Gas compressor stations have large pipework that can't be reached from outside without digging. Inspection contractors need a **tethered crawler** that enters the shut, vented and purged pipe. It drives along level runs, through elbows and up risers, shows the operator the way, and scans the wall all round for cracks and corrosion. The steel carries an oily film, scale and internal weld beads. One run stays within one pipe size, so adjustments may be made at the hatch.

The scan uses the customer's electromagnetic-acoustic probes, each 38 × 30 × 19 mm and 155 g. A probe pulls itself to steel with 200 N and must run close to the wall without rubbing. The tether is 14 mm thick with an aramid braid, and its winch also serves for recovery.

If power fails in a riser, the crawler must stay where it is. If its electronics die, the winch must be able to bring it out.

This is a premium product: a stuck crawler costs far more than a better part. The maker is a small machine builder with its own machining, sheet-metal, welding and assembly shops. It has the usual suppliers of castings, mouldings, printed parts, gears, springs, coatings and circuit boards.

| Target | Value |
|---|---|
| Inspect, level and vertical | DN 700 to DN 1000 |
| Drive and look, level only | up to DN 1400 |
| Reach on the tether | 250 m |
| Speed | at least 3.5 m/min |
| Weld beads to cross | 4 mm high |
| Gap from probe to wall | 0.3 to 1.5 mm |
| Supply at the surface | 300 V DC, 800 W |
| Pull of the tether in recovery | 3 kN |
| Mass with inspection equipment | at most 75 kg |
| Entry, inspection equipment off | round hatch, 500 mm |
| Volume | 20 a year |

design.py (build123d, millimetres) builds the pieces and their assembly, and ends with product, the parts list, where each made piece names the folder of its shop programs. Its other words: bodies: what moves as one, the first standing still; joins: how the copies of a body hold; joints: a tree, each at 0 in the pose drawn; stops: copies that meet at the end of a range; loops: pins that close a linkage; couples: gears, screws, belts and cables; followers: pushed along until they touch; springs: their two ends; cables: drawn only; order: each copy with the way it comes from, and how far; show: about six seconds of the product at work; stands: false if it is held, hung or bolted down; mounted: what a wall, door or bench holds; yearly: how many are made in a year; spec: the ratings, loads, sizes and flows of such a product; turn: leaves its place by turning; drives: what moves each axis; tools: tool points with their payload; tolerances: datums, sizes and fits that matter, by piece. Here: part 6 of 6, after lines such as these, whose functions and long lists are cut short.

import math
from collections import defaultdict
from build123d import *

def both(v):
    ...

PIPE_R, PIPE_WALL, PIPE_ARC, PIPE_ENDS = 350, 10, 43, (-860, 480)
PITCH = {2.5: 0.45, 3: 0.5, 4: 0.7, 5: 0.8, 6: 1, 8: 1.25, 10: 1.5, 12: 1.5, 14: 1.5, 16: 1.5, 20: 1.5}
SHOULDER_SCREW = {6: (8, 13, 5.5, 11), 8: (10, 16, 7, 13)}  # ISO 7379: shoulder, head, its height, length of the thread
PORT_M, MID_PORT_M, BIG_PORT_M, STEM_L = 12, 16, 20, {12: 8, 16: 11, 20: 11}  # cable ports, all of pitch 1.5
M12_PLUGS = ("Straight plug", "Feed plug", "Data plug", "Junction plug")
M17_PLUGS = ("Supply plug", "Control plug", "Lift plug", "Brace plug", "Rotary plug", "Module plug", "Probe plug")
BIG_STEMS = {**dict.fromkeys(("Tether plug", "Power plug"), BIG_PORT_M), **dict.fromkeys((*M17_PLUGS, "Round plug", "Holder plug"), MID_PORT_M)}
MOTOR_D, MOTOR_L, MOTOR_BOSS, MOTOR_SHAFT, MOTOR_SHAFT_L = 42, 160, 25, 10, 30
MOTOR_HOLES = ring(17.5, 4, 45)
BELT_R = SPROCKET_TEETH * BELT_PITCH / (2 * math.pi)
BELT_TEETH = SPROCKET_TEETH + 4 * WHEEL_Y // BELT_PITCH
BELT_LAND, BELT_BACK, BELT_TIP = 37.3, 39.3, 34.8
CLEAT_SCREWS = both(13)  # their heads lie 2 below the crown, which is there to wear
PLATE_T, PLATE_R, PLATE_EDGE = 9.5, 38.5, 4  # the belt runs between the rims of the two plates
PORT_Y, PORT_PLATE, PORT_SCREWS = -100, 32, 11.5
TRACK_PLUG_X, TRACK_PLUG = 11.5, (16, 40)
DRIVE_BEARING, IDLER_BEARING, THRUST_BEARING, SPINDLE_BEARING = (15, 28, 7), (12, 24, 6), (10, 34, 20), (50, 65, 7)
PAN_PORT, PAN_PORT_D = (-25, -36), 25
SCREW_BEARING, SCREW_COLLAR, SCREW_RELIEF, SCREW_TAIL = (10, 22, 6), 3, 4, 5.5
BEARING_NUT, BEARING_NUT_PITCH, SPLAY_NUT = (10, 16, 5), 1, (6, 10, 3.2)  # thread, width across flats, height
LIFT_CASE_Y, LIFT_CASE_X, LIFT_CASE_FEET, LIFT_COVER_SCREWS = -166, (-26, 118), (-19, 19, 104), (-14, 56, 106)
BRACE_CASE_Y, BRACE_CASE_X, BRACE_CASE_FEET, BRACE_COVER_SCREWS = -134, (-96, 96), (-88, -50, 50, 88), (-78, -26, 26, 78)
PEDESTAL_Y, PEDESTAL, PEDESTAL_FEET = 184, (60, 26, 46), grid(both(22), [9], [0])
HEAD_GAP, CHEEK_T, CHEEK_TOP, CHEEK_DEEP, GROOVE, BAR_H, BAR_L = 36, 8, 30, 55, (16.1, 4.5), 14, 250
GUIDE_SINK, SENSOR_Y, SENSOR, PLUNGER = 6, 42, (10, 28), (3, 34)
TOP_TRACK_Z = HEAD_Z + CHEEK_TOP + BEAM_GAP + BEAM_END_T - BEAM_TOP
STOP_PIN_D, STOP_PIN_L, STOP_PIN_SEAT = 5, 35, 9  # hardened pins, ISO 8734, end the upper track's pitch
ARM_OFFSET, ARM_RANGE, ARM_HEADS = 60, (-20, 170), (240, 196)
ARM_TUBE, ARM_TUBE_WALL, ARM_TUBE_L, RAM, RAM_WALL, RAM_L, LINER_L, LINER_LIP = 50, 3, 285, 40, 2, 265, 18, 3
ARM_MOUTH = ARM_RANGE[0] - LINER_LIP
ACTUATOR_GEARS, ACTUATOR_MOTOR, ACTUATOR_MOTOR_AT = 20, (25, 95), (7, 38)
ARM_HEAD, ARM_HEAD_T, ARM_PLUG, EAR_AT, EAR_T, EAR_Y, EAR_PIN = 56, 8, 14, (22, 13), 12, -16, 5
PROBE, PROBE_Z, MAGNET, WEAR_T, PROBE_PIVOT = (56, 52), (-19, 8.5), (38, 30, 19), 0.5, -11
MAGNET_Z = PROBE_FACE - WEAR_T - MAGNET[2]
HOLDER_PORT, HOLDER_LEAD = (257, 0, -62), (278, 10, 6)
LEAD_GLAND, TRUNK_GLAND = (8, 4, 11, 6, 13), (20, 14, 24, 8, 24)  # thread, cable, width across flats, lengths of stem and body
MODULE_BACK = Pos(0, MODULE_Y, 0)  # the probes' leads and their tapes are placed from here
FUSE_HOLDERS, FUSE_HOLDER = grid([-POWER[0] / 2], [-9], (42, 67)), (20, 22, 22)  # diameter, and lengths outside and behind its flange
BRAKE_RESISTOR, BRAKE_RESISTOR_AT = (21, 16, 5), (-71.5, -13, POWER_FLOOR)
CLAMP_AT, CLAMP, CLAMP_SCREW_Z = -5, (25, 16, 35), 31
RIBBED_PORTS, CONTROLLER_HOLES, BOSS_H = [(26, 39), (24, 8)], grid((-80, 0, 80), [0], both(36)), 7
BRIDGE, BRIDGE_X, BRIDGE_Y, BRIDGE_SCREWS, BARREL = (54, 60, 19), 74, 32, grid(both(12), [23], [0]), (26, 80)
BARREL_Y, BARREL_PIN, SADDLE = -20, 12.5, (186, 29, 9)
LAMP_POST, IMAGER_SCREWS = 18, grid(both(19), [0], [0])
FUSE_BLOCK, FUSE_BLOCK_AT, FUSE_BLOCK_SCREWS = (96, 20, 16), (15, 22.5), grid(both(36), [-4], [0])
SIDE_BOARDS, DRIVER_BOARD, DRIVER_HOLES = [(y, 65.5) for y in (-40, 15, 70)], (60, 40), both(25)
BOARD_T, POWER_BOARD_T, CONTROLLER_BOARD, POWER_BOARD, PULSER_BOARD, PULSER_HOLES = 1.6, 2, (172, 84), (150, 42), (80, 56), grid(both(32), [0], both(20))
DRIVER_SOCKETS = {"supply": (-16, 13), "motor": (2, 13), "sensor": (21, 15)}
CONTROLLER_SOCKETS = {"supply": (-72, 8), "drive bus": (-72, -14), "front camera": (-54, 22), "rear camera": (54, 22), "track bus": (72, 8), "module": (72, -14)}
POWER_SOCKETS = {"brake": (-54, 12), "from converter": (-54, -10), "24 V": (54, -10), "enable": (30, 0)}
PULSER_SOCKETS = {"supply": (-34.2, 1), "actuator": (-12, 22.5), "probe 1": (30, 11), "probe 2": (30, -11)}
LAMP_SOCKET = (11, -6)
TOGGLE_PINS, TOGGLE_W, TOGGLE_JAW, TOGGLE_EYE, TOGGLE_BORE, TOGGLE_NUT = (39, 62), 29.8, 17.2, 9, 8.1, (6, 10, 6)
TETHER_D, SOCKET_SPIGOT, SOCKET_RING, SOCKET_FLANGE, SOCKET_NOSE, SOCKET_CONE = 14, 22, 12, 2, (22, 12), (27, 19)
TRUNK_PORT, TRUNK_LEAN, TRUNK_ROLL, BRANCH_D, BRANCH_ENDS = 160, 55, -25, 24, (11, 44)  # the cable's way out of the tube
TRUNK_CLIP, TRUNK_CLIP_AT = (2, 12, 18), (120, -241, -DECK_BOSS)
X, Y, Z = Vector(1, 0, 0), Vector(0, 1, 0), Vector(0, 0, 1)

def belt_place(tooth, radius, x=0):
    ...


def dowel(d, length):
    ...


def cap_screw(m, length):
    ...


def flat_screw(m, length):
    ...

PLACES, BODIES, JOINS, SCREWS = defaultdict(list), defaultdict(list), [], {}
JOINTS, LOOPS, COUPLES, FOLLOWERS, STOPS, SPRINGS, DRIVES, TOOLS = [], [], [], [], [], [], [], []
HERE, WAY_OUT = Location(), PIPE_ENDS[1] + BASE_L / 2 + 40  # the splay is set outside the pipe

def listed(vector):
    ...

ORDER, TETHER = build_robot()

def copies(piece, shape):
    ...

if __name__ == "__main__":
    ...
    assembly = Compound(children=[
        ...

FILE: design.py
        *copies("Cap screw M2.5x8", cap_screw(2.5, 8)),  # Cap screw M2.5x8
        *copies("Cap screw M3x6", cap_screw(3, 6)),  # Cap screw M3x6
        *copies("Cap screw M3x8", cap_screw(3, 8)),  # Cap screw M3x8
        *copies("Cap screw M3x10", cap_screw(3, 10)),  # Cap screw M3x10
        *copies("Cap screw M3x14", cap_screw(3, 14)),  # Cap screw M3x14
        *copies("Cap screw M3x20", cap_screw(3, 20)),  # Cap screw M3x20
        *copies("Cap screw M3x25", cap_screw(3, 25)),  # Cap screw M3x25
        *copies("Cap screw M3x35", cap_screw(3, 35)),  # Cap screw M3x35
        *copies("Cap screw M4x6", cap_screw(4, 6)),  # Cap screw M4x6
        *copies("Cap screw M4x10", cap_screw(4, 10)),  # Cap screw M4x10
        *copies("Cap screw M4x12", cap_screw(4, 12)),  # Cap screw M4x12
        *copies("Cap screw M4x14", cap_screw(4, 14)),  # Cap screw M4x14
        *copies("Cap screw M4x16", cap_screw(4, 16)),  # Cap screw M4x16
        *copies("Cap screw M4x20", cap_screw(4, 20)),  # Cap screw M4x20
        *copies("Cap screw M4x30", cap_screw(4, 30)),  # Cap screw M4x30
        *copies("Cap screw M4x35", cap_screw(4, 35)),  # Cap screw M4x35
        *copies("Cap screw M4x40", cap_screw(4, 40)),  # Cap screw M4x40
        *copies("Cap screw M5x12", cap_screw(5, 12)),  # Cap screw M5x12
        *copies("Cap screw M5x16", cap_screw(5, 16)),  # Cap screw M5x16
        *copies("Cap screw M5x20", cap_screw(5, 20)),  # Cap screw M5x20
        *copies("Cap screw M5x25", cap_screw(5, 25)),  # Cap screw M5x25
        *copies("Cap screw M6x12", cap_screw(6, 12)),  # Cap screw M6x12
        *copies("Cap screw M6x16", cap_screw(6, 16)),  # Cap screw M6x16
        *copies("Cap screw M6x20", cap_screw(6, 20)),  # Cap screw M6x20
        *copies("Cap screw M8x20", cap_screw(8, 20)),  # Cap screw M8x20
        *copies("Cap screw M8x25", cap_screw(8, 25)),  # Cap screw M8x25
        *copies("Cap screw M10x25", cap_screw(10, 25)),  # Cap screw M10x25
        *copies("Dowel 3x10", dowel(3, 10)),  # Dowel 3x10
        *copies("Dowel 3x12", dowel(3, 12)),  # Dowel 3x12
        *copies("Dowel 3x16", dowel(3, 16)),  # Dowel 3x16
        *copies("Dowel 4x16", dowel(4, 16)),  # Dowel 4x16
        *copies("Dowel 4x28", dowel(4, 28)),  # Dowel 4x28
        *copies("Dowel 4x40", dowel(4, 40)),  # Dowel 4x40
        *copies("Dowel 5x14", dowel(5, 14)),  # Dowel 5x14
        *copies("Dowel 5x16", dowel(5, 16)),  # Dowel 5x16
        *copies("Dowel 5x65", dowel(5, 65)),  # Dowel 5x65
        *copies("Dowel 6x12", dowel(6, 12)),  # Dowel 6x12
        *copies("Dowel 6x50", dowel(6, 50)),  # Dowel 6x50
        *copies("Dowel 8x36", dowel(8, 36)),  # Dowel 8x36
        *copies("Dowel 10x32", dowel(10, 32)),  # Dowel 10x32
        *copies("Dowel 10x50", dowel(10, 50)),  # Dowel 10x50
        *copies("Flat screw M3x8", flat_screw(3, 8)),  # Flat screw M3x8
        *copies("Flat screw M3x10", flat_screw(3, 10)),  # Flat screw M3x10
        *copies("Flat screw M3x12", flat_screw(3, 12)),  # Flat screw M3x12
        *copies("Flat screw M4x12", flat_screw(4, 12)),  # Flat screw M4x12
        *copies("Flat screw M4x14", flat_screw(4, 14)),  # Flat screw M4x14
        *copies("Flat screw M4x16", flat_screw(4, 16)),  # Flat screw M4x16
        *copies("Flat screw M5x16", flat_screw(5, 16)),  # Flat screw M5x16
        *copies("Flat screw M5x20", flat_screw(5, 20)),  # Flat screw M5x20
        *copies("Flat screw M5x25", flat_screw(5, 25)),  # Flat screw M5x25
        *copies("Flat screw M8x60", flat_screw(8, 60)),  # Flat screw M8x60
    ])

# ---------------------------------------------------------------- materials and parts list
AL, AL7, SHEET, PROFILE = "aluminium 6061-T6", "aluminium 7075-T6", "aluminium 5052-H32", "aluminium 6063-T6"
SS, SS304, ALLOY, SHAFT, SPRING = "stainless steel 303", "stainless steel 304", "alloy steel 42CrMo4", "hardened shaft steel", "spring steel"
BRASS, BEARING_BRONZE, POLYETHYLENE, POM, LAMINATE, NYLON, FR4 = "brass C360", "phosphor bronze", "HDPE", "acetal (POM)", "phenolic laminate", "PA12", "FR4"
RUBBER, SPONGE, POLYURETHANE, BLACK_RUBBER, BROWN_RUBBER, TAN = "rubber NBR", "foam", "TPU", "black rubber", "#8a4526 rubber", "#9a6a34 anodised"
YELLOW, PALE_YELLOW, ORANGE, RED = "#e2c414 paint", "#ecdf96 paint", "#e8481c paint", "#a8141f anodised"
WHITE, GREY, BLACK, GREEN, BROWN = "#e9eaec paint", "#b4bac4 paint", "#17161a anodised", "#12705a plastic", "#8a4526 plastic"
BRIGHT, INOX, STEEL, BRONZE, WHITE_PLASTIC, BLACK_PLASTIC = "aluminium", "stainless steel", "steel", "bronze", "white plastic", "#211b1a plastic"
TRACK_MOTOR = "planetary gear motor 42 mm, 24 V, 60 W, 113:1, 35 rpm, 11.3 N m, with encoder and power-off brake"
SCREW_MOTOR = "planetary gear motor 42 mm, 24 V, 80 W, 100:1, 40 rpm, 13 N m, with multi-turn absolute encoder"
ROTARY_MOTOR = "planetary gear motor 42 mm, 24 V, 50 W, 250:1, 12 rpm, 10 N m, with encoder and power-off brake"
LIFT_SCREW, BRACE_SCREW = (f"lead screw Tr16x4 with flanged bronze nut, {PEDESTAL_Y - y} between its bearings, whirled up to a plain collar, ends machined" for y in (LIFT_CASE_Y, BRACE_CASE_Y))
SLIP_RING = "slip ring, IP65, 12 ways, 5 A, with 14-bit absolute encoder, piloted flange and drive pin"
TRAVEL_SENSOR = "spring-return linear potentiometer, M8, stroke 22, IP67"
ACTUATOR = "linear actuator with its motor alongside, IP65, 24 V, 20 W, 600 N, 10 mm/s, stroke 190, self-locking, with series spring, end switches and potentiometer"


def made(folder, material, finish):
    return {"folder": folder, "material": material, "finish": finish}


def bought(name, material, finish, grams=None, **more):
    return {"bought": name, "material": material, "finish": finish, **({"grams": grams} if grams else {}), **more}


def male(m, start, end):
    return {"male": True, "d": m, "pitch": PITCH[m], "from": [0, 0, start], "to": [0, 0, end]}


def female(m, start, end):
    return {"male": False, "d": m, "pitch": PITCH[m], "from": listed(start), "to": listed(end)}


def tail_thread(case_y):
    tail = PEDESTAL_Y - case_y + THRUST_BEARING[2]
    return {**male(BEARING_NUT[0], tail - 1, tail + SCREW_TAIL), "pitch": BEARING_NUT_PITCH}


def connector(name, finish, grams, m=PORT_M):
    return bought(name, AL, finish, grams, threads=[male(m, 0, -STEM_L[m])])


MOTOR_THREADS = [female(4, (u, v, 0), (u, v, -9)) for u, v in MOTOR_HOLES]
BELT_THREADS = [female(3, belt_place(k, BELT_BACK, x)[0], belt_place(k, BELT_TIP, x)[0]) for k in range(0, BELT_TEETH, 2) for x in CLEAT_SCREWS]
STANDARD = {"Cap": "ISO4762", "Button": "ISO7380", "Flat": "ISO10642"}
PIECES = {
    "Track shell": made("track_shell", AL, BLACK),
    "Outer plate": made("outer_plate", AL, BLACK),
    "Mounting plate": made("mounting_plate", AL, BLACK),
    "Bearing cap": made("bearing_cap", AL, BLACK),
    "Port cover": made("port_cover", AL, BLACK),
    "Motor flange": made("motor_flange", AL, BRIGHT),
    "Drive shaft": made("drive_shaft", ALLOY, STEEL),
    "Sprocket": made("sprocket", AL7, BLACK),
    "Idler": made("idler", AL, BLACK),
    "Idler axle": made("idler_axle", SS, INOX),
    "Slide rail": made("slide_rail", POLYETHYLENE, WHITE_PLASTIC),
    "Nose rail": made("nose_rail", POLYETHYLENE, WHITE_PLASTIC),
    "Cleat plate": made("cleat_plate", AL, TAN),
    "Cleat": made("cleat", POLYURETHANE, BROWN_RUBBER),
    "Splay lug": made("splay_lug", AL7, BRIGHT),
    "Base plate": made("base_plate", AL, YELLOW),
    "Base pan": made("base_pan", SHEET, YELLOW),
    "Front wall": made("front_wall", AL, YELLOW),
    "Rear wall": made("rear_wall", AL, YELLOW),
    "Cross member": made("cross_member", AL7, BRIGHT),
    "Guide rod": made("guide_rod", SHAFT, STEEL),
    "Rod foot": made("rod_foot", AL, BLACK),
    "Rod spring": made("rod_spring", SPRING, STEEL),
    "Junction box": made("junction_box", AL, GREY),
    "Junction lid": made("junction_lid", AL, GREY),
    "Cable post": made("cable_post", AL, YELLOW),
    "Lift gear case": made("lift_gear_case", AL, GREY),
    "Brace gear case": made("brace_gear_case", AL, GREY),
    "Lift gear cover": made("lift_gear_cover", AL, GREY),
    "Brace gear cover": made("brace_gear_cover", AL, GREY),
    "Drive gear": made("drive_gear", ALLOY, STEEL),
    "Motor gear": made("motor_gear", ALLOY, STEEL),
    "Idler gear": made("idler_gear", ALLOY, STEEL),
    "Motor sleeve": made("motor_sleeve", AL, BRIGHT),
    "Sleeve flange": made("sleeve_flange", AL, BRIGHT),
    "Keeper": made("keeper", LAMINATE, BROWN),
    "Pivot sleeve": made("pivot_sleeve", ALLOY, STEEL),
    "Sleeve cap": made("sleeve_cap", AL, BRIGHT),
    "Pedestal": made("pedestal", AL, YELLOW),
    "Pedestal cap": made("pedestal_cap", SS304, INOX),
    "Open pedestal cap": made("open_pedestal_cap", SS304, INOX),
    "Lift nut block": made("lift_nut_block", AL7, ORANGE),
    "Brace nut block": made("brace_nut_block", AL7, ORANGE),
    "Pivot foot": made("pivot_foot", AL7, ORANGE),
    "Slide strip": made("slide_strip", POM, WHITE_PLASTIC),
    "Tie rail": made("tie_rail", AL, BLACK),
    "Lift lever": made("lift_lever", AL7, ORANGE),
    "Lift link": made("lift_link", AL7, ORANGE),
    "Lift shoe": made("lift_shoe", LAMINATE, BROWN),
    "Shoe gib": made("shoe_gib", AL, BRIGHT),
    "Link foot": made("link_foot", AL7, YELLOW),
    "Deck lug": made("deck_lug", AL7, RED),
    "Deck": made("deck", AL, PALE_YELLOW),
    "Guide tube": made("guide_tube", AL, BRIGHT),
    "Top rail": made("top_rail", AL, YELLOW),
    "Roller arm": made("roller_arm", AL, WHITE),
    "Guide roller": made("guide_roller", AL7, BRIGHT),
    "Cable hoop": made("cable_hoop", AL, BRIGHT),
    "Hoop bracket": made("hoop_bracket", AL, BRIGHT),
    "Scissor lever": made("scissor_lever", AL7, ORANGE),
    "Scissor pin": made("scissor_pin", ALLOY, STEEL),
    "Head pin": made("head_pin", ALLOY, STEEL),
    "Roller pin": made("roller_pin", ALLOY, STEEL),
    "Long spacer": made("long_spacer", POM, WHITE_PLASTIC),
    "Short spacer": made("short_spacer", POM, WHITE_PLASTIC),
    "Groove roller": made("groove_roller", BEARING_BRONZE, BRONZE),
    "Head cheek": made("head_cheek", AL7, ORANGE),
    "Head bar": made("head_bar", AL, ORANGE),
    "Track beam": made("track_beam", AL7, ORANGE),
    "Beam spring": made("beam_spring", SPRING, STEEL),
    "Trunnion": made("trunnion", SS, INOX),
    "Trunnion cap": made("trunnion_cap", SS, INOX),
    "Tower cheek": made("tower_cheek", AL, YELLOW),
    "Rotary housing": made("rotary_housing", AL, WHITE),
    "Rotary cover": made("rotary_cover", AL, WHITE),
    "Spindle": made("spindle", AL7, BRIGHT),
    "Ring gear": made("ring_gear", AL7, BRIGHT),
    "Rotary pinion": made("rotary_pinion", ALLOY, STEEL),
    "Module box": made("module_box", AL, BLACK),
    "Module lid": made("module_lid", AL, BLACK),
    "Arm tube": made("arm_tube", PROFILE, BLACK),
    "Arm lug": made("arm_lug", AL, BLACK),
    "Arm ram": made("arm_ram", PROFILE, BLACK),
    "Arm liner": made("arm_liner", NYLON, BLACK_PLASTIC),
    "Ram shoe": made("ram_shoe", NYLON, BLACK_PLASTIC),
    "Ram head": made("ram_head", AL, BRIGHT),
    "Rocker": made("rocker", AL7, BRIGHT),
    "Yoke": made("yoke", AL7, BRIGHT),
    "Probe housing": made("probe_housing", AL, BRIGHT),
    "Carriage end": made("carriage_end", AL, BLACK),
    "Wheel stay": made("wheel_stay", SS304, INOX),
    "Carriage wheel": made("carriage_wheel", SS, INOX),
    "Wear sheet": made("wear_sheet", LAMINATE, BROWN),
    "Probe ski": made("probe_ski", POM, BLACK_PLASTIC),
    "Probe holder": made("probe_holder", AL, BLACK),
    "Holder lid": made("holder_lid", AL, BLACK),
    "Power box": made("power_box", AL, WHITE),
    "Power lid": made("power_lid", AL, WHITE),
    "Cable clamp": made("cable_clamp", AL, WHITE),
    "Ribbed box": made("ribbed_box", AL, WHITE),
    "Ribbed lid": made("ribbed_lid", AL, WHITE),
    "Left stay": made("left_stay", AL, RED),
    "Right stay": made("right_stay", AL, RED),
    "Camera block": made("camera_block", AL, WHITE),
    "Camera barrel": made("camera_barrel", AL, BRIGHT),
    "Camera saddle": made("camera_saddle", AL, RED),
    "Camera housing": made("camera_housing", AL, RED),
    "Camera face": made("camera_face", AL, RED),
    "Lamp bezel": made("lamp_bezel", AL, BLACK),
    "Lens bezel": made("lens_bezel", AL, BLACK),
    "Front camera foot": made("front_camera_foot", AL, YELLOW),
    "Side box": made("side_box", AL, WHITE),
    "Side lid": made("side_lid", AL, WHITE),
    "Socket plate": made("socket_plate", AL, BLACK),
    "Box bracket": made("box_bracket", AL, PALE_YELLOW),
    "Power gasket": made("power_gasket", RUBBER, BLACK_RUBBER),
    "Ribbed gasket": made("ribbed_gasket", RUBBER, BLACK_RUBBER),
    "Camera gasket": made("camera_gasket", RUBBER, BLACK_RUBBER),
    "Side gasket": made("side_gasket", RUBBER, BLACK_RUBBER),
    "Module gasket": made("module_gasket", SPONGE, BLACK_RUBBER),
    "Junction gasket": made("junction_gasket", RUBBER, BLACK_RUBBER),
    "Lift gear gasket": made("lift_gear_gasket", RUBBER, BLACK_RUBBER),
    "Brace gear gasket": made("brace_gear_gasket", RUBBER, BLACK_RUBBER),
    "Holder gasket": made("holder_gasket", RUBBER, BLACK_RUBBER),
    "Driver board": made("driver_board", FR4, GREEN),
    "Controller board": made("controller_board", FR4, GREEN),
    "Power board": made("power_board", FR4, GREEN),
    "Pulser board": made("pulser_board", FR4, GREEN),
    "Lamp board": made("lamp_board", FR4, GREEN),
    "Tether bracket": made("tether_bracket", AL7, BRIGHT),
    "Ball cap": made("ball_cap", SS, INOX),
    "Ball stud": made("ball_stud", ALLOY, STEEL),
    "Tether toggle": made("tether_toggle", AL7, BRIGHT),
    "Tether anchor": made("tether_anchor", SS304, INOX),
    "Tether tube": made("tether_tube", SS304, INOX),
    "Tether branch": made("tether_branch", SS304, INOX),
    "Tether socket": made("tether_socket", SS304, INOX),
    "Tether wedge": made("tether_wedge", AL, BRIGHT),
    "Tether buffer": made("tether_buffer", NYLON, BLACK_PLASTIC),
    "Pipe": bought("gas pipe DN 700, 720 x 10", "mild steel S235", "#6b3514 paint", prop=True),
    "Track motor": bought(TRACK_MOTOR, "steel", "#3a3d42 paint", 1150, threads=MOTOR_THREADS),
    "Track motor shaft": bought(TRACK_MOTOR, "steel C45", STEEL, 28),
    "Screw motor": bought(SCREW_MOTOR, "steel", "#3a3d42 paint", 1050, threads=MOTOR_THREADS),
    "Screw motor shaft": bought(SCREW_MOTOR, "steel C45", STEEL, 28),
    "Rotary motor": bought(ROTARY_MOTOR, "steel", "#3a3d42 paint", 1100, threads=MOTOR_THREADS),
    "Rotary motor shaft": bought(ROTARY_MOTOR, "steel C45", STEEL, 28),
    "Bevel pinion": bought("bevel gear, module 1.25, 18 teeth, case-hardened, hub ground 18 h5, bore 10 with keyway", "case-hardening steel 16MnCr5", STEEL),
    "Bevel wheel": bought("bevel gear, module 1.25, 36 teeth, case-hardened, bore 17 with keyway", "case-hardening steel 16MnCr5", STEEL),
    "Needle bearing": bought("drawn cup needle bearing HK1812, 18 x 24 x 12", "bearing steel 100Cr6", STEEL, 13),
    "Track belt": bought("timing belt T10, 54 wide, endless, 960 long, steel cords, nylon-faced teeth with M3 brass inserts", "TPU", "#1d1d22 rubber", 260, flexible=True, threads=BELT_THREADS),
    "Bearing 6902 outer ring": bought("ball bearing 6902-2RS, 15 x 28 x 7", "bearing steel 100Cr6", STEEL),
    "Bearing 6902 inner ring": bought("ball bearing 6902-2RS, 15 x 28 x 7", "bearing steel 100Cr6", STEEL),
    "Bearing 6901 outer ring": bought("ball bearing 6901-2RS, 12 x 24 x 6", "bearing steel 100Cr6", STEEL),
    "Bearing 6901 inner ring": bought("ball bearing 6901-2RS, 12 x 24 x 6", "bearing steel 100Cr6", STEEL),
    "Bearing 6900 outer ring": bought("ball bearing 6900-2RS, 10 x 22 x 6", "bearing steel 100Cr6", STEEL),
    "Bearing 6900 inner ring": bought("ball bearing 6900-2RS, 10 x 22 x 6", "bearing steel 100Cr6", STEEL),
    "Bearing 6803 outer ring": bought("ball bearing 6803-2RS, 17 x 26 x 5", "bearing steel 100Cr6", STEEL),
    "Bearing 6803 inner ring": bought("ball bearing 6803-2RS, 17 x 26 x 5", "bearing steel 100Cr6", STEEL),
    "Bearing ZKLN1034 outer ring": bought("lead screw thrust bearing ZKLN1034-2RS, 10 x 34 x 20, 18.8 kN static", "bearing steel 100Cr6", STEEL),
    "Bearing ZKLN1034 inner ring": bought("lead screw thrust bearing ZKLN1034-2RS, 10 x 34 x 20, 18.8 kN static", "bearing steel 100Cr6", STEEL),
    "Bearing 61810 outer ring": bought("thin section bearing 61810-2RS, 50 x 65 x 7", "bearing steel 100Cr6", STEEL),
    "Bearing 61810 inner ring": bought("thin section bearing 61810-2RS, 50 x 65 x 7", "bearing steel 100Cr6", STEEL),
    "Shaft seal": bought("rotary shaft seal 17 x 23 x 3, FKM", "rubber FKM", "black rubber"),
    "Spindle seal": bought("rotary shaft seal 55 x 70 x 8, FKM", "rubber FKM", "black rubber"),
    "Key 5x10": bought("parallel key DIN 6885 A 5 x 5 x 10", "steel C45", STEEL),
    "Key 5x16": bought("parallel key DIN 6885 A 5 x 5 x 16", "steel C45", STEEL),
    "Key 3x16": bought("parallel key DIN 6885 A 3 x 3 x 16", "steel C45", STEEL),
    "Bush 5x10": bought("wrapped composite bush 5 x 7 x 10", BEARING_BRONZE, BRONZE),
    "Bush 12x8": bought("wrapped composite bush 12 x 14 x 8", BEARING_BRONZE, BRONZE),
    "Bush 8x20": bought("wrapped composite bush 8 x 10 x 20", BEARING_BRONZE, BRONZE),
    "Bush 10x8": bought("wrapped composite bush 10 x 12 x 8", BEARING_BRONZE, BRONZE),
    "Bush 10x10": bought("wrapped composite bush 10 x 12 x 10", BEARING_BRONZE, BRONZE),
    "Bush 10x20": bought("wrapped composite bush 10 x 12 x 20", BEARING_BRONZE, BRONZE),
    "Bush 16x20": bought("wrapped composite bush 16 x 18 x 20", BEARING_BRONZE, BRONZE),
    "Bush 16x25": bought("wrapped composite bush 16 x 18 x 25", BEARING_BRONZE, BRONZE),
    "Flanged bush": bought("flanged composite bush 10 x 12 x 12, flange 18", "mild steel strip with sintered bronze and PTFE lining", "tin-plated steel", 4.17),
    "Disc spring": bought("disc spring DIN 2093 A, 16 x 8.2 x 0.9, 1000 N", "spring steel 51CrV4", "phosphated, dark grey", 1.05, flexible=True),
    "Shim": bought("shim ring DIN 988, 8 x 14 x 1", SS304, INOX),
    "Stop pin": bought(f"hardened dowel pin {STOP_PIN_D} m6 x {STOP_PIN_L}, stainless C1, ISO 8734", "stainless steel 420", INOX),
    "Stop screw": {"bought": "ISO4017 M6x25"},
    "Lock nut": {"bought": "ISO4035 M6"},
    "Bearing nut": {"bought": "ISO4035 M10x1"},
    "Toggle nut": bought("self-locking nut DIN 985 M6", SS304, INOX, threads=[female(6, (0, 0, 0), (0, 0, TOGGLE_NUT[2]))]),
    "Washer": {"bought": "ISO7089 M4", "finish": INOX},
    "Serrated washer": bought("serrated lock washer DIN 6798 A 4.3", SS304, INOX),
    "O ring": {"bought": "ORING 11x1.5"},
    "Sleeve seal": {"bought": "ORING 44x2"},
    "Slip ring seal": {"bought": "ORING 61x1.5"},
    "Spigot seal": {"bought": "ORING 80x2"},
    "Pan grommet": bought("rubber grommet for a 25 mm hole, 25 x 19, 2 mm panel", "rubber", BLACK_RUBBER, 3, flexible=True),
    "Deck grommet": bought("rubber grommet for a 34 mm hole, 34 x 30, 8 mm panel", "rubber", BLACK_RUBBER, 5, flexible=True),
    "Earth terminal": bought("crimp ring terminal M4, 1.5 mm2", "copper", "tin", 1),
    "Long pivot screw": bought("shoulder screw DIN 923 M6 x 12", SS304, INOX, threads=[male(6, 0, -9)]),
    "Guide screw": bought("shoulder screw ISO 7379 10 x 65, M8", ALLOY, STEEL, threads=[male(8, 0, -SHOULDER_SCREW[8][3])]),
    "Toggle screw": bought("shoulder screw ISO 7379 8 x 30, M6", ALLOY, STEEL, threads=[male(6, 0, -SHOULDER_SCREW[6][3])]),
    "E clip": {"bought": "DIN6799 8"},
    "Circlip": bought("external circlip with inverted lugs (type AV) 50 x 2, for a DIN 471 groove", SPRING, "blackened steel", flexible=True),
    "Lift screw": bought(LIFT_SCREW, "steel C45", STEEL, threads=[tail_thread(LIFT_CASE_Y)]),
    "Lift nut": bought(LIFT_SCREW, BEARING_BRONZE, BRONZE),
    "Brace screw": bought(BRACE_SCREW, "steel C45", STEEL, threads=[tail_thread(BRACE_CASE_Y)]),
    "Brace nut": bought(BRACE_SCREW, BEARING_BRONZE, BRONZE),
    "Short standoff": bought("hexagon standoff M3 x 18, male and female", BRASS, "brass", threads=[male(3, 0, -5), female(3, (0, 0, LAMP_POST), (0, 0, LAMP_POST - 8))]),
    "Long standoff": bought("hexagon standoff M3 x 40, male and female", BRASS, "brass", threads=[male(3, 0, -5), female(3, (0, 0, 40), (0, 0, 40 - 8))]),
    "Slip ring": bought(SLIP_RING, AL, BLACK, 330),
    "Slip ring rotor": bought(SLIP_RING, AL, BRIGHT, 70),
    "Actuator": bought(ACTUATOR, AL, BRIGHT, 560),
    "Actuator rod": bought(ACTUATOR, SS304, INOX, 110, threads=[female(5, (-ARM_PLUG, 0, 0), (-ARM_PLUG - 12, 0, 0))]),
    "Travel sensor": bought(TRAVEL_SENSOR, SS304, INOX, 14, threads=[male(8, 0, 1 - BAR_H)]),
    "Sensor plunger": bought(TRAVEL_SENSOR, SS304, INOX, 2),
    "Transducer": bought("EMAT probe 38 x 30: NdFeB bias magnet, 0.5 T, 200 N on steel, 2 uH flat coil for 600 V pulses, protected 12 V preamplifier and envelope detector", "neodymium magnet", "nickel", 155),
    "Converter": bought("isolated DC-DC converter module, 300 V in, 24 V 600 W and 12 V 100 W out", AL, BLACK, 380),
    "Brake resistor": bought("thick-film power resistor TO-247, 2.7 ohm, 100 W, with lead and plug", "PA6", BLACK_PLASTIC, 8),
    "Tether fuse": bought("panel fuse holder M16, IP68, touch-proof, with ceramic fuse 5 x 20, T 4 A, 400 V DC, breaking 1500 A", "PA6", BLACK_PLASTIC, 16, threads=[male(MID_PORT_M, 0, -STEM_L[MID_PORT_M])]),
    "Rail fuse": bought("panel fuse holder M16, IP68, 30 A, with ceramic fuse 6.3 x 32, 20 A, 125 V DC", "PA6", BLACK_PLASTIC, 18, threads=[male(MID_PORT_M, 0, -STEM_L[MID_PORT_M])]),
    "Terminal strip": bought("terminal strip, 12 ways, 20 A", "PA6", "grey plastic", 40),
    "Fuse block": bought("fuse block, 30 A, six mini blade fuses: 10, 7.5, 7.5, 7.5, 5 and 4 A", "PA6", BLACK_PLASTIC, 45),
    "Imager": bought("board camera with wide-angle lens, 12 V, 2 W", "ABS", BLACK_PLASTIC, 45),
    "Lamp optic": bought("collimator lens 17 mm for a power LED", "PC", WHITE_PLASTIC, 2),
    "Lamp window": bought("toughened glass window 46 x 4", "glass", "clear"),
    "Lens window": bought("toughened glass window 29 x 4", "glass", "clear"),
    "Straight plug": connector("circular connector M12, A-coded, socket with straight plug, 8 poles, 2 A, 30 V", INOX, 32),
    "Feed plug": connector("circular connector M12, L-coded, socket with straight plug, 4 poles, 16 A, 63 V", INOX, 32),
    "Data plug": connector("circular connector M12, B-coded, socket with straight plug, 5 poles, 4 A, 60 V", INOX, 32),
    "Junction plug": connector("hybrid connector M12, Y-coded, socket with straight plug, 4 poles of 6 A and 4 for data, 30 V", INOX, 32),
    **{f"{circuit} plug": connector(f"hybrid connector M17, IP67, key {key}, socket with plug, 3 poles of 14 A and 12 of 2 A, 63 V", INOX, 42, MID_PORT_M)
       for key, circuit in enumerate(("Control", "Lift", "Brace", "Rotary", "Module"), 1)},
    "Probe plug": connector("hybrid connector M17, IP67, socket with plug, 4 poles of 14 A and 850 V DC, 5 screened signal poles", INOX, 42, MID_PORT_M),
    "Holder plug": connector("hybrid connector, size 24, IP67, socket with plug, 4 poles of 14 A and 850 V DC, 6 screened signal poles", BRIGHT, 28, MID_PORT_M),
    "Round plug": connector("circular connector, size 24, socket with plug, 12 pins, 5 A", BRIGHT, 28, MID_PORT_M),
    "Power plug": connector("circular connector, size 37, socket with plug, 30 A", BRIGHT, 60, BIG_PORT_M),
    "Tether plug": connector("hybrid connector M23, socket with plug for a 14 mm cable, 630 V, 2 poles, leading earth and 8 signal pins", INOX, 85, BIG_PORT_M),
    "Supply plug": connector("power connector M17, keyed, socket with plug, 2 poles, 30 A", INOX, 42, MID_PORT_M),
    "Elbow plug": connector("circular connector M12, A-coded, socket with elbow plug, 8 poles, 2 A, 30 V", BLACK, 35),
    "Side elbow plug": connector("hybrid connector M12, Y-coded, socket with elbow plug, 4 poles of 6 A and 4 for data, 30 V", BLACK, 35),
    "Angle socket": connector("right-angle circular connector, socket and plug, 10 A", "#1c56a8 paint", 28),
    "Angle plug": bought("right-angle circular connector, socket and plug, 10 A", AL, BLACK, 35),
    "Bus socket": connector("bus connector, socket and plug, 10 A", RED, 40),
    "Bus plug": bought("bus connector, socket and plug, 10 A", AL, BLACK, 22),
    "Riser socket": connector("riser connector, socket, coupling and plug, 10 A", BLACK, 25),
    "Riser coupling": bought("riser connector, socket, coupling and plug, 10 A", AL, RED, 40),
    "Riser plug": bought("riser connector, socket, coupling and plug, 10 A", AL, BLACK, 20),
    "Track socket": bought("flanged right-angle circular connector with plug, 10 pins, 8 A", AL, INOX, 42),
    "Methane sensor": bought("infrared methane sensor, flameproof, flanged, 0 to 100% of the lower explosive limit, 24 V, 2 W, with bus output", SS304, INOX, 60),
    "Pair tape": bought("PVC tape, 16 wide, wound on the probe cables", "PVC", "#14308c plastic"),
    "Lead tape": bought("PVC tape, 16 wide, wound on the probe cables", "PVC", "#14308c plastic"),
    "Tether boot": bought("bend relief boot for a 14 mm tether", "rubber CR", "#2a201c rubber", 22),
    "Trunk gland": bought("cable gland M20x1.5, IP68, with strain relief, for 10 to 14 mm", BRASS, "nickel", threads=[male(TRUNK_GLAND[0], 0, -TRUNK_GLAND[3])]),
    "Lead gland": bought("cable gland M8x1.25, IP68, for 3 to 5 mm", BRASS, "nickel", threads=[male(LEAD_GLAND[0], 0, -LEAD_GLAND[3])]),
    "Trunk clip": bought("rubber-lined P-clip DIN 3016, 14 x 12, for M5", SS304, INOX, 8),
    **{piece: {"bought": f"ISO2338 {piece.split()[1]}", "finish": INOX} for piece in PLACES if piece.startswith("Dowel")},
    **{piece: {"bought": f"{STANDARD[kind]} M{m}x{length}", "finish": "zinc steel" if (kind, m) == ("Button", 8) else INOX} for piece, (kind, m, length) in SCREWS.items()},
}

# ---------------------------------------------------------------- cables
TIPS = {**dict.fromkeys((*M12_PLUGS, "Power plug"), ((0, 0, 26), Z)), **dict.fromkeys(M17_PLUGS, ((0, 0, 28), Z)), **dict.fromkeys(("Round plug", "Holder plug"), ((0, 0, 20), Z)),
        **dict.fromkeys(("Elbow plug", "Side elbow plug"), ((24, 0, 18), X)), "Tether plug": ((0, 0, 38), Z),
        "Angle plug": ((0, 0, 70), Z), "Bus plug": ((0, 0, 37), Z), "Riser plug": ((0, 0, 28), Z), "Track socket": ((TRACK_PLUG_X, TRACK_PLUG[1], 0), Y)}
BLACK_CABLE, GREY_CABLE, GREEN_CABLE, LEAD = "#141216 rubber", "#77746f plastic", "#2f5a1c plastic", "#2a2a2e plastic"
LEAD_D, RAIL_LEAD_D = 4, 7  # sheathed leads of two to eight cores, and of 2 x 2.5 mm2 for the whole 24 V rail


def on(copy, point, way=None):
    """A point of a cable in the frame of a copy, and the way in which a cable would leave the copy there."""
    piece, _, number = copy.rpartition("-")
    place, body = PLACES[piece][int(number) - 1], next(name for name, members in BODIES.items() if copy in members)
    spot = (place * Pos(point)).position
    return body, spot, way and (place * Pos(Vector(point) + way)).position - spot


def via(body, *points, frame=HERE):
    return [(body, (frame * Pos(p)).position, None) for p in points]


def tip(plug):
    return on(plug, *TIPS[plug.rpartition("-")[0]])


def stem(plug):
    return on(plug, (-PLATE_T, 0, 0), -X) if plug.startswith("Track") else on(plug, (0, 0, -STEM_L[BIG_STEMS.get(plug.rpartition("-")[0], PORT_M)]), -Z)


def socket_on(board, at):
    return on(board, (*at, POWER_BOARD_T if board.startswith("Power") else BOARD_T), Z)


def cable(d, finish, *route):
    through = []
    for k, (body, spot, way) in enumerate(route):
        before, after = route[max(k - 1, 0)][1], route[min(k + 1, len(route) - 1)][1]
        flow = sum((v.normalized() for v in (spot - before, after - spot) if v.length), Vector())
        way = flow if way is None else -way if k == len(route) - 1 else way
        through.append([body, [round(v, 1) + 0.0 for v in spot], [round(v, 2) + 0.0 for v in way.normalized()]])
    return {"d": d, "finish": finish, "through": through}


def names(piece):
    return [f"{piece}-{k + 1}" for k in range(len(PLACES[piece]))]


(LIFT_PLUG, TO_LIFT), (BRACE_PLUG, TO_BRACE), (ROTARY_PLUG, TO_ROTARY) = (names(f"{drive} plug") for drive in ("Lift", "Brace", "Rotary"))
(JUNCTION_FEED, TO_TRACKS), (TO_LEFT_TRACK, TO_RIGHT_TRACK), JUNCTION_BUS = names("Feed plug"), names("Junction plug"), "Data plug-1"
(REAR_CAMERA_PLUG, FRONT_CAMERA_PLUG), TO_MODULE, PROBE_PLUGS = names("Straight plug"), "Module plug-1", names("Probe plug")
POWER_IN, POWER_24, POWER_12 = "Tether plug-1", "Supply plug-1", "Control plug-1"
(LEFT_TOP, RIGHT_TOP), (LEFT_SIDE, RIGHT_SIDE) = names("Elbow plug"), names("Side elbow plug")


def outer_cables():
    left, right, top = names("Track socket")
    band, width, reach = TRUNK_CLIP
    clipped = [on("Trunk clip-1", (x, -reach, -band - TETHER_D / 2), X) for x in both(width / 2)]
    clamped = lambda z: via("deck", (50, -251, z + 1), (CLAMP_AT, -250, z))
    under_deck = lambda k: via("deck", (-137 - 7 * k, 140 - 4 * k, 232), (-134 - 7 * k, 168 + 2 * k, 212), (-110, 179 + 7 * k, 208), (-34, 179 + 7 * k, 208))  # ahead of the lift's shoe
    across = lambda k: via("deck", (36, 200 + 7 * k, 208), (108, 198 + 7 * k, 208), (135 + 7 * k, 168, 209))
    down_right = lambda k: via("deck", (146 + 7 * k, -60, 226)) + via("base", (130 + 7 * k, -140, 174))
    bight = lambda x: via("deck", (x + 4, 124, 228), (x + 3, 126, 300), (x, 96, 372), (x, 30, 392), (x, -30, 350), (x + 4, -46, 280))  # slack for the lift's stroke
    round_rear = lambda k: via("base", (132 + 7 * k, -205, 150), (130 + 7 * k, -232, 118), (110, -224 - 7 * k, 96), (60, -214 - 7 * k, 92), (28, -214 - 7 * k, 81), (-28, -214 - 7 * k, 81))
    return [
        cable(TETHER_D, BLACK_CABLE, *via("tether", (-10, PIPE_ENDS[0], 18), (92, -826, 31), (146, -774, 51.5), (112, -720, 38), (34, -680, 21), (2, -632, 18)),
              *via("tether", (0, 0, 400), (0, 0, 370), (0, 0, 335), (0, 0, 285), frame=TETHER.frame), on("Tether tube-1", (0, 8.5, TRUNK_PORT + 30), -Z),
              on("Tether branch-1", (0, 0, BRANCH_ENDS[0]), Z), on("Trunk gland-1", (0, 0, TRUNK_GLAND[4]), Z), *via("tether", (-52, -292, 46), (-94, -286, 58)),
              *via("base", (-114, -294, 102), (-92, -296, 158), (-35, -290, 190)), *via("deck", (45, -276, 203)), *clipped, *via("deck", (178, -260, 248), (180, -234, 292)), tip(POWER_IN)),
        cable(8, BLACK_CABLE, tip(POWER_24), *via("deck", (149, -248, 276), (122, -272, 268)), *clamped(263.2), *via("deck", (-70, -251, 264), (-128, -246, 268), (-157, -218, 269)), tip("Power plug-1")),
        cable(8, BLACK_CABLE, tip(POWER_12), *via("deck", (149, -249, 259), (122, -274, 257)), *clamped(254.6), *via("deck", (-70, -254, 256), (-100, -256, 259), (-140, -250, 258), (-164, -218, 261)), tip("Power plug-1")),
        cable(7, GREEN_CABLE, tip("Angle plug-2"), *via("deck", (132, -250, 298), (105, -256, 281)), *clamped(271.5), *via("deck", (-70, -251, 273), (-116, -246, 286), (-152, -218, 298)), tip("Round plug-1")),
        cable(5, GREY_CABLE, tip("Angle plug-1"), *via("deck", (-146, -234, 302), (-160, -208, 305)), tip("Round plug-1")),
        cable(6, GREEN_CABLE, tip(REAR_CAMERA_PLUG), *via("deck", (96, -182, 561), (122, -190, 546), (114, -204, 504)), tip(RIGHT_TOP)),
        cable(6, GREY_CABLE, tip(LEFT_TOP), *via("deck", (-114, -196, 494), (-104, -160, 522), (-128, -100, 510), (-140, -50, 472), (-150, 40, 440), (-190, 84, 380), (-204, 104, 312), (-186, 122, 278)), tip(FRONT_CAMERA_PLUG)),
        cable(6, GREY_CABLE, tip(LEFT_SIDE), *via("deck", (-146, -190, 438), (-164, -152, 426)), tip("Bus plug-1")),
        cable(7, BLACK_CABLE, tip("Riser plug-1"), *via("deck", (-164, -104, 487), (-144, -134, 470), (-112, -166, 400), (-106, -166, 330), (-105, -143, 304)),
              *via("top track frame", (-104, -119, 330), (-103, -116, 420), (-102, -118, 488), (-92, -142, 526), (-64, -154, TOP_TRACK_Z)), tip(top)),
        cable(3, GREY_CABLE, on("Travel sensor-1", (-SENSOR[0] / 2, 0, 8), -X), *via("left head", (-90, 40, 496), (-90, -56, 496)), *via("top track frame", (-86, -116, 523), (-62, -146, TOP_TRACK_Z)), tip(top)),
        cable(6, GREY_CABLE, tip(TO_BRACE), *via("deck", (-152, 50, 405), (-142, 100, 370), (-136, 136, 290)), *under_deck(0), *via("deck", (-6, 181, 228), (-4, 176, 250), (0, 126, 264)), tip(BRACE_PLUG)),
        cable(6, GREY_CABLE, tip(TO_ROTARY), *via("deck", (-158, 0, 410), (-164, 56, 410), (-152, 108, 368), (-143, 132, 290)), *under_deck(1), *via("deck", (-7, 189, 228), (-12, 176, 266), (-20, 90, 292), (-18, 0, 366), (-10, -42, 412)), tip(ROTARY_PLUG)),
        cable(6, GREY_CABLE, tip(TO_MODULE), *via("deck", (-153, 127, 292)), *under_deck(2), *via("deck", (-12, 193, 209), (6, 192, 229), (12, 176, 268), (16, 98, 290), (12, 70, 332), (4, 78, 357)), on("Slip ring-1", (0, 0, 84), Z)),
        cable(6, GREY_CABLE, tip(TO_LIFT), *via("deck", (-158, 120, 270)), *under_deck(3), *across(0), *bight(131), *down_right(0),
              *via("base", (131, -112, 152), (128, -70, 148), (108, 0, 145), (106, 46, 144), (88, 64, 143)), tip(LIFT_PLUG)),
        cable(6, GREY_CABLE, tip(TO_TRACKS), *via("deck", (-163, 114, 254)), *under_deck(4), *across(1), *bight(138), *down_right(1), *round_rear(0),
              *via("base", (-60, -214, 88), (-100, -220, 96), (-116, -216, 122), (-98, -192, 138), (-78, -110, 139)), tip(JUNCTION_FEED)),
        cable(6, GREY_CABLE, tip(RIGHT_SIDE), *via("deck", (148, -160, 420), (157, -84, 392), (157, -88, 340), (157, -148, 310), (158, -134, 266), (160, -70, 262)), *down_right(2), *round_rear(1),
              *via("base", (-44, -221, 98), (-54, -216, 126), (-66, -186, 144), (-58, -110, 139)), tip(JUNCTION_BUS)),
        cable(6, GREY_CABLE, tip(left), *via("base", (-131, PAN_PORT[0] - 3, 81), (-120, PAN_PORT[0] + 2, 80), (-84, -12, 69)), tip(TO_LEFT_TRACK)),
        cable(6, GREY_CABLE, tip(right), *via("base", (131, PAN_PORT[0] - 3, 81), (120, PAN_PORT[0] + 2, 80), (40, 26, 70), (-48, 78, 68)), tip(TO_RIGHT_TRACK)),
    ]

def module_cables():
    coil = lambda k: [on(f"Probe housing-{k}", (-12, -6, z), Z * way) for z, way in ((PROBE_Z[0], 1), (MAGNET_Z, -1))]
    probe = lambda k: [on(f"Probe housing-{k}", p) for p in ((-12, 16, -49), (-12, -2, -38))] + coil(k)
    loop = lambda body, *points: via(body, *points, frame=MODULE_BACK)
    return [
        cable(5, GREY_CABLE, tip(PROBE_PLUGS[0]), *loop("module", (-186, 46, 440), (-196, 100, 440), (-222, 110, 420)), *loop("left arm", (-245, 70, 382), (-250, 68, 352), (-226, 66, 300), (-240, 62, 270)), *probe(2)),
        cable(5, GREY_CABLE, tip(PROBE_PLUGS[1]), *loop("module", (-172, 46, 470), (-182, 100, 440), (-208, 122, 405)), *loop("left arm", (-236, 76, 400), (-226, 68, 470), (-238, 62, 504)), *probe(1)),
        # The loops stay ahead of the top track's nose at every height of the bracing
        cable(5, GREY_CABLE, tip(PROBE_PLUGS[2]), *loop("module", (188, 6, 306), (188, -2.5, 352), (216, -2.5, 398), (262, -2.5, 432)), *loop("right arm", (306, -2.5, 420), (328, -2.5, 388), (296, -2.5, 368), (250, -2.5, 380), (224, -4, 350), (226, -7, 270), (218, -27, 218)), tip("Holder plug-1")),
        cable(5, GREY_CABLE, tip(PROBE_PLUGS[3]), *loop("module", (172, 6, 284), (178, -8.5, 340), (212, -8.5, 404), (262, -8.5, 438)), *loop("right arm", (304, -8.5, 426), (322, -8.5, 400), (294, -8.5, 374), (252, -8.5, 385), (230, -10, 352), (238, -12, 270), (224, -27, 215)), tip("Holder plug-1")),
        cable(LEAD_D, GREY_CABLE, stem("Holder plug-1"), on("Probe holder-1", (250, 22, -40)), on("Probe holder-1", (248, 14, -8)), on("Lead gland-1", (0, 0, LEAD_GLAND[4]), -Z), on("Probe holder-1", (HOLDER_LEAD[0] + 11, *HOLDER_LEAD[1:]), X), *coil(3)),
    ]


def inner_leads():
    """The leads inside the housings, from the back of each socket to its board or motor"""
    leads = []

    def lead(start, end, host=None, *points, d=LEAD_D):
        leads.append(cable(d, LEAD, start, *[on(host, p) for p in points], end))

    motor = lambda name: on(name, (0, 0, -MOTOR_L), -Z)
    drivers = names("Driver board")
    for k, (socket, board) in enumerate(zip(names("Track socket"), drivers[:2] + drivers[-1:])):
        shell, side = f"Track shell-{2 * k + 1}", -1 if k else 1
        lead(stem(socket), socket_on(board, DRIVER_SOCKETS["supply"]), shell, (side * 12, PORT_Y, 0), (0, -112, 10), (-4, -122, 0), (-4, -110, -12), (0, -90, -13))
        lead(socket_on(board, DRIVER_SOCKETS["motor"]), motor(f"Track motor-{k + 1}"), shell, (2, -50, -7))
    lead(stem("Track socket-3"), socket_on(drivers[-1], DRIVER_SOCKETS["sensor"]), "Track shell-5", (-19, PORT_Y + 4, -2), (-14, -80, -8), (-12, -54, -14), (2, -42, -15))
    lead(on("Methane sensor-1", (-PLATE_T, 0, 0), -X), stem("Track socket-3"), "Track shell-5", (14, PORT_Y + 2, 3), (-4, PORT_Y + 4, 5), (-19, PORT_Y + 2, 4))
    for plug, name in ((LIFT_PLUG, "Screw motor-1"), (BRACE_PLUG, "Screw motor-2"), (ROTARY_PLUG, "Rotary motor-1")):
        lead(stem(plug), motor(name), name, (10, 0, -MOTOR_L - 4.5), (4, 14, -MOTOR_L - 4.5), (-14, 6, -MOTOR_L - 4.5), (-9, -4, -MOTOR_L - 4.5))
    for plug, x in ((JUNCTION_FEED, -7), (JUNCTION_BUS, 7)):
        lead(stem(plug), on("Terminal strip-1", (x, -22, 16), Z), "Junction box-1", (x, -44, 27), (x, -30, 31))
    for plug, side in ((TO_LEFT_TRACK, -1), (TO_RIGHT_TRACK, 1)):
        lead(stem(plug), on("Terminal strip-1", (0, side * 35, 11), Y * side))

    box, board = "Power box-1", lambda name: socket_on("Power board-1", POWER_SOCKETS[name])
    fuse_end, fuse_side = (lambda name: on(name, (0, 0, -FUSE_HOLDER[2]), -Z)), (lambda name, way: on(name, way * 6.5 - Z * 17, way))
    lead(stem(POWER_IN), fuse_end("Tether fuse-1"), box, (81, -15, 60), (78, -18, 47), (62, -18, 44), (-40, -18, 44), (-62, -10, 43))
    lead(fuse_side("Tether fuse-1", Y), on("Converter-1", (-60, -9, 13), -X))
    lead(on("Converter-1", (-60, 15, 15), -X), fuse_side("Rail fuse-1", X), box, (-78, 16, 32), (-81, 16, 52), d=RAIL_LEAD_D)
    lead(fuse_end("Rail fuse-1"), board("from converter"), d=RAIL_LEAD_D)
    lead(board("brake"), on("Brake resistor-1", (-7, BRAKE_RESISTOR[1] / 2, 2.5), Y), box, (-64, 9, 65), (-79, 5, 55), (-82, 4, 36), (-81, 5, 20))
    lead(stem(POWER_IN), on("Earth terminal-1", (14, 0, 2.5), X), box, (80, -15, 50), (80, -15, 26))
    lead(stem(POWER_IN), stem(POWER_12), box, (79, -10, 54), (79, -10, 33))
    lead(board("24 V"), stem(POWER_24), box, (55, -8, 64), (62, 2, 73), (74, 11, 68), (79, 10, 54), (79, -2, 44), d=RAIL_LEAD_D)
    lead(board("enable"), stem(POWER_12), box, (48, 4, 76), (83, 14, 66), (82, 12, 38), (78, -6, 24))
    lead(on("Converter-1", (60, -12, 12), X), stem(POWER_12))

    box, board = "Ribbed box-1", lambda name: socket_on("Controller board-1", CONTROLLER_SOCKETS[name])
    for plug, name in ((LEFT_SIDE, "supply"), ("Angle socket-1", "drive bus"), (RIGHT_SIDE, "track bus"), ("Angle socket-2", "module")):
        side, z = math.copysign(1, CONTROLLER_SOCKETS[name][0]), RIBBED_PORTS[plug.startswith("Angle")][1]
        lead(stem(plug), board(name), box, (side * 100, 25, z), (side * 80, 28, (z + CONTROLLER_SOCKETS[name][1]) / 2))
    for plug, name, x in ((LEFT_TOP, "front camera", -BRIDGE_X), (RIGHT_TOP, "rear camera", BRIDGE_X)):
        leads.append(cable(LEAD_D, LEAD, stem(plug), on(box, (1.04 * x, BRIDGE_Y + BARREL_Y, 78)), on(box, (x, BRIDGE_Y + BARREL_Y, 70), -Z), on(box, (x, BRIDGE_Y + BARREL_Y, 56), -Z), on(box, (0.85 * x, 26, 26)), board(name)))

    box, fuse = "Side box-1", lambda k: on("Fuse block-1", (12 * k - 30, 0, FUSE_BLOCK[2]), Z)
    lead(stem("Power plug-1"), on("Fuse block-1", (-FUSE_BLOCK[0] / 2, 0, 8), -X), d=RAIL_LEAD_D)
    lead(stem("Power plug-1"), stem("Bus socket-1"), box, (18, -92, 54))
    lead(stem("Power plug-1"), stem(TO_MODULE), box, (12, -84, 44), (6, -20, 66), (7, 66, 98))  # the rescue pair
    for k, (board, plug, *way) in enumerate(zip(drivers[2:], (TO_ROTARY, TO_BRACE, TO_LIFT), ((26, 0, 100), (26, 56, 100), (24, 92, 66)))):
        y = SIDE_BOARDS[k][0] + DRIVER_SOCKETS["supply"][1]
        lead(fuse(2 * k), socket_on(board, DRIVER_SOCKETS["supply"]))
        lead(socket_on(board, DRIVER_SOCKETS["motor"]), stem(plug), box, *way)
        lead(socket_on(board, DRIVER_SOCKETS["sensor"]), stem(plug if k else TO_MODULE), box, (22, y + 8, 88))
        lead(stem("Round plug-1"), socket_on(board, DRIVER_SOCKETS["supply"]), box, (24, -92, 72), (18, y - 20, 58 - 3 * k))
    for plug, *way in ((TO_MODULE, (20, -60, 72), (12, 70, 92)), ("Riser socket-1", (20, -70, 72), (16, -44, 92))):
        lead(stem("Round plug-1"), stem(plug), box, *way)
    for k, plug, *way in ((1, "Riser socket-1", (12, -20, 50), (16, -38, 96)), (3, TO_MODULE, (10, 40, 50), (16, 80, 86)), (5, TO_TRACKS, (14, 70, 30))):
        lead(fuse(k), stem(plug), box, *way)

    for k, plug in enumerate((REAR_CAMERA_PLUG, FRONT_CAMERA_PLUG)):
        box, lamp = f"Camera housing-{k + 1}", lambda n: on(f"Lamp board-{2 * k + n}", (*LAMP_SOCKET, 0), -Z)
        lead(stem(plug), lamp(1), box, (56, 24, -26), (0, 27, -26), (-30, 14, -27))
        lead(stem(plug), lamp(2), box, (65, 6, -26))
        lead(stem(plug), on(f"Imager-{k + 1}", (23, 6, 10), X), box, (56, 21, -22), (42, 18, -22))

    box = "Module box-1"
    for k, (side, board) in enumerate(zip(both(1), names("Pulser board"))):
        at = lambda name: socket_on(board, PULSER_SOCKETS[name])
        turned_round = lambda *points: [(side * x, y, side * z) for x, y, z in points]
        lead(on("Slip ring rotor-1", (4 * side, 0, -16), -Z), at("supply"), box, *turned_round((4, 6, 0), (20, 32, 0), (50, 30, 0)))
        back = ARM_MOUTH - ARM_TUBE_L - ACTUATOR_GEARS / 2
        lead(at("actuator"), on(f"Actuator-{2 - k}", (back, 12, -ARM_TUBE / 2), -Z), box, *turned_round((80, 40, 4), (-ARM_HEADS[side < 0] - back - 4, 44, -18)))
        lead(at("probe 2"), stem(PROBE_PLUGS[2 * k]))
        lead(at("probe 1"), stem(PROBE_PLUGS[2 * k + 1]))
    return leads


# Supply rails
#   300 V DC, 2.7 A: from the isolated supply at the surface, by the tether and its own plug, through a DC fuse in the power box's end wall to the converter.
#   Earth: the tether's third core ends on the ring terminal in the power box, the only housing that has 300 V.
#   24 V, 20 A: converter, the second fuse in that wall, the power board's relay, supply plug, first black cable, the side box's fuse block.
#     Behind the relay a chopper holds the rail under 27.2 V: it switches up to 10 A from braking motors into the resistor on the box's floor.
#     Its branches: lower tracks 10 A, lift, bracing and rotary drivers 7.5 A each, top track 5 A, slip ring 4 A.
#     The controller runs no screw drive while the tracks pull more than their rated current.
#   12 V, 8 A: the converter's current-limited output, second black cable (with data, video and the relay's enable), side box, bus plug, controller.
#   600 V, 2 mA: made on each pulser board for its two ringing circuits.
# Loads
#   Track motors, brakes and encoders, 3.3 A and 5 A at peak: a driver board in each track; lower tracks by the junction box, top track by the riser plug.
#   Lift, bracing and rotary motors with encoders and the rotary brake, 4.2 A and 6 A at peak: the three driver boards in the side box.
#   Each driver's sensor socket reads a position that outlasts a stop: the SSI encoders of the lift's and the bracing's motors and of the slip ring,
#     and on the top track the travel sensor, by which the bracing holds its force. The controller's inclinometer gives roll and pitch.
#   Arm actuators (1.3 A at peak) and probes: the two pulser boards, fed by the slip ring. The right arm's second cable is a spare channel.
#   Cameras and lamps, 12 V, 1 A a head: the controller, by its two top elbow plugs; it passes both video lines on to the tether.
#   Methane sensor, 24 V, 0.1 A: the top track's socket, from the pins of its supply and drive bus. At 10% of the lower explosive limit,
#     or when the sensor falls silent, the surface unit cuts all power in the tether, the rescue pair's included.
#     Only once the pipe is proved gas-free again may the rescue pair be fed without the sensor.
#   Stop: the button at the surface opens the 300 V supply; the relay drops with the data link. Either way the brakes close and the bracing stays set, as a riser needs.
#   Rescue, 24 V, 3.4 A: by a pair of its own in the tether, whose drop the surface unit makes up. It needs no controller and no data link.
#     Beside the drive bus it opens the brakes, and a relay on each driver parts the motor from its bridge, so that hauling charges nothing.
#     By the module plug and the slip ring it reaches a relay on each pulser board, which runs the arm in to its end switch. Then the winch rolls the robot out.
CABLES = outer_cables() + module_cables() + inner_leads()

RUN, UPRIGHT = 110, 60
TRACK_TURN = math.degrees(RUN / BELT_R)

product = {
    "name": "In-pipe gas pipeline inspection crawler",
    "yearly": 20,
    "pieces": PIECES,
    "bodies": dict(BODIES),
    "joins": JOINS,
    "joints": JOINTS,
    "stops": STOPS,
    "loops": LOOPS,
    "couples": COUPLES,
    "followers": FOLLOWERS,
    "springs": SPRINGS,
    "drives": DRIVES,
    "tools": TOOLS,
    "cables": CABLES,
    "order": ORDER,
    # Dowel holes are reamed through both pieces, screwed together with their bores in line, and the two stay a pair
    "tolerances": {"together": [["Track shell", "Outer plate"], ["Track shell", "Mounting plate"], ["Rotary housing", "Rotary cover"],
                                ["Base plate", "Link foot"], ["Base plate", "Pedestal"], ["Deck", "Pedestal"]]},
    "stands": False,
    "mounted": ["Pipe-1"],
    "show": [
        {"move": {"left arm": -20, "right arm": -20, "lift": -15, "turn": UPRIGHT}, "seconds": 1},
        {"move": {"travel": RUN, "left track": TRACK_TURN, "right track": TRACK_TURN, "top track": -TRACK_TURN}, "seconds": 1.6},
        {"move": {"lift": 0, "left brace nut": 33, "left arm": 0, "right arm": 0}, "seconds": 1},
        {"move": {"turn": UPRIGHT + 360}, "seconds": 2.8, "steady": True},
    ],
    "spec": {
        "grams": 57000,
        "volts": 300,
        "watts": 800,
        "loads": [{"on": "Track shell-5", "newtons": 1770, "way": [0, 0, -1]}, {"on": "Tether anchor-1", "newtons": 3000, "way": [0, -1, 0]}],
    },
}
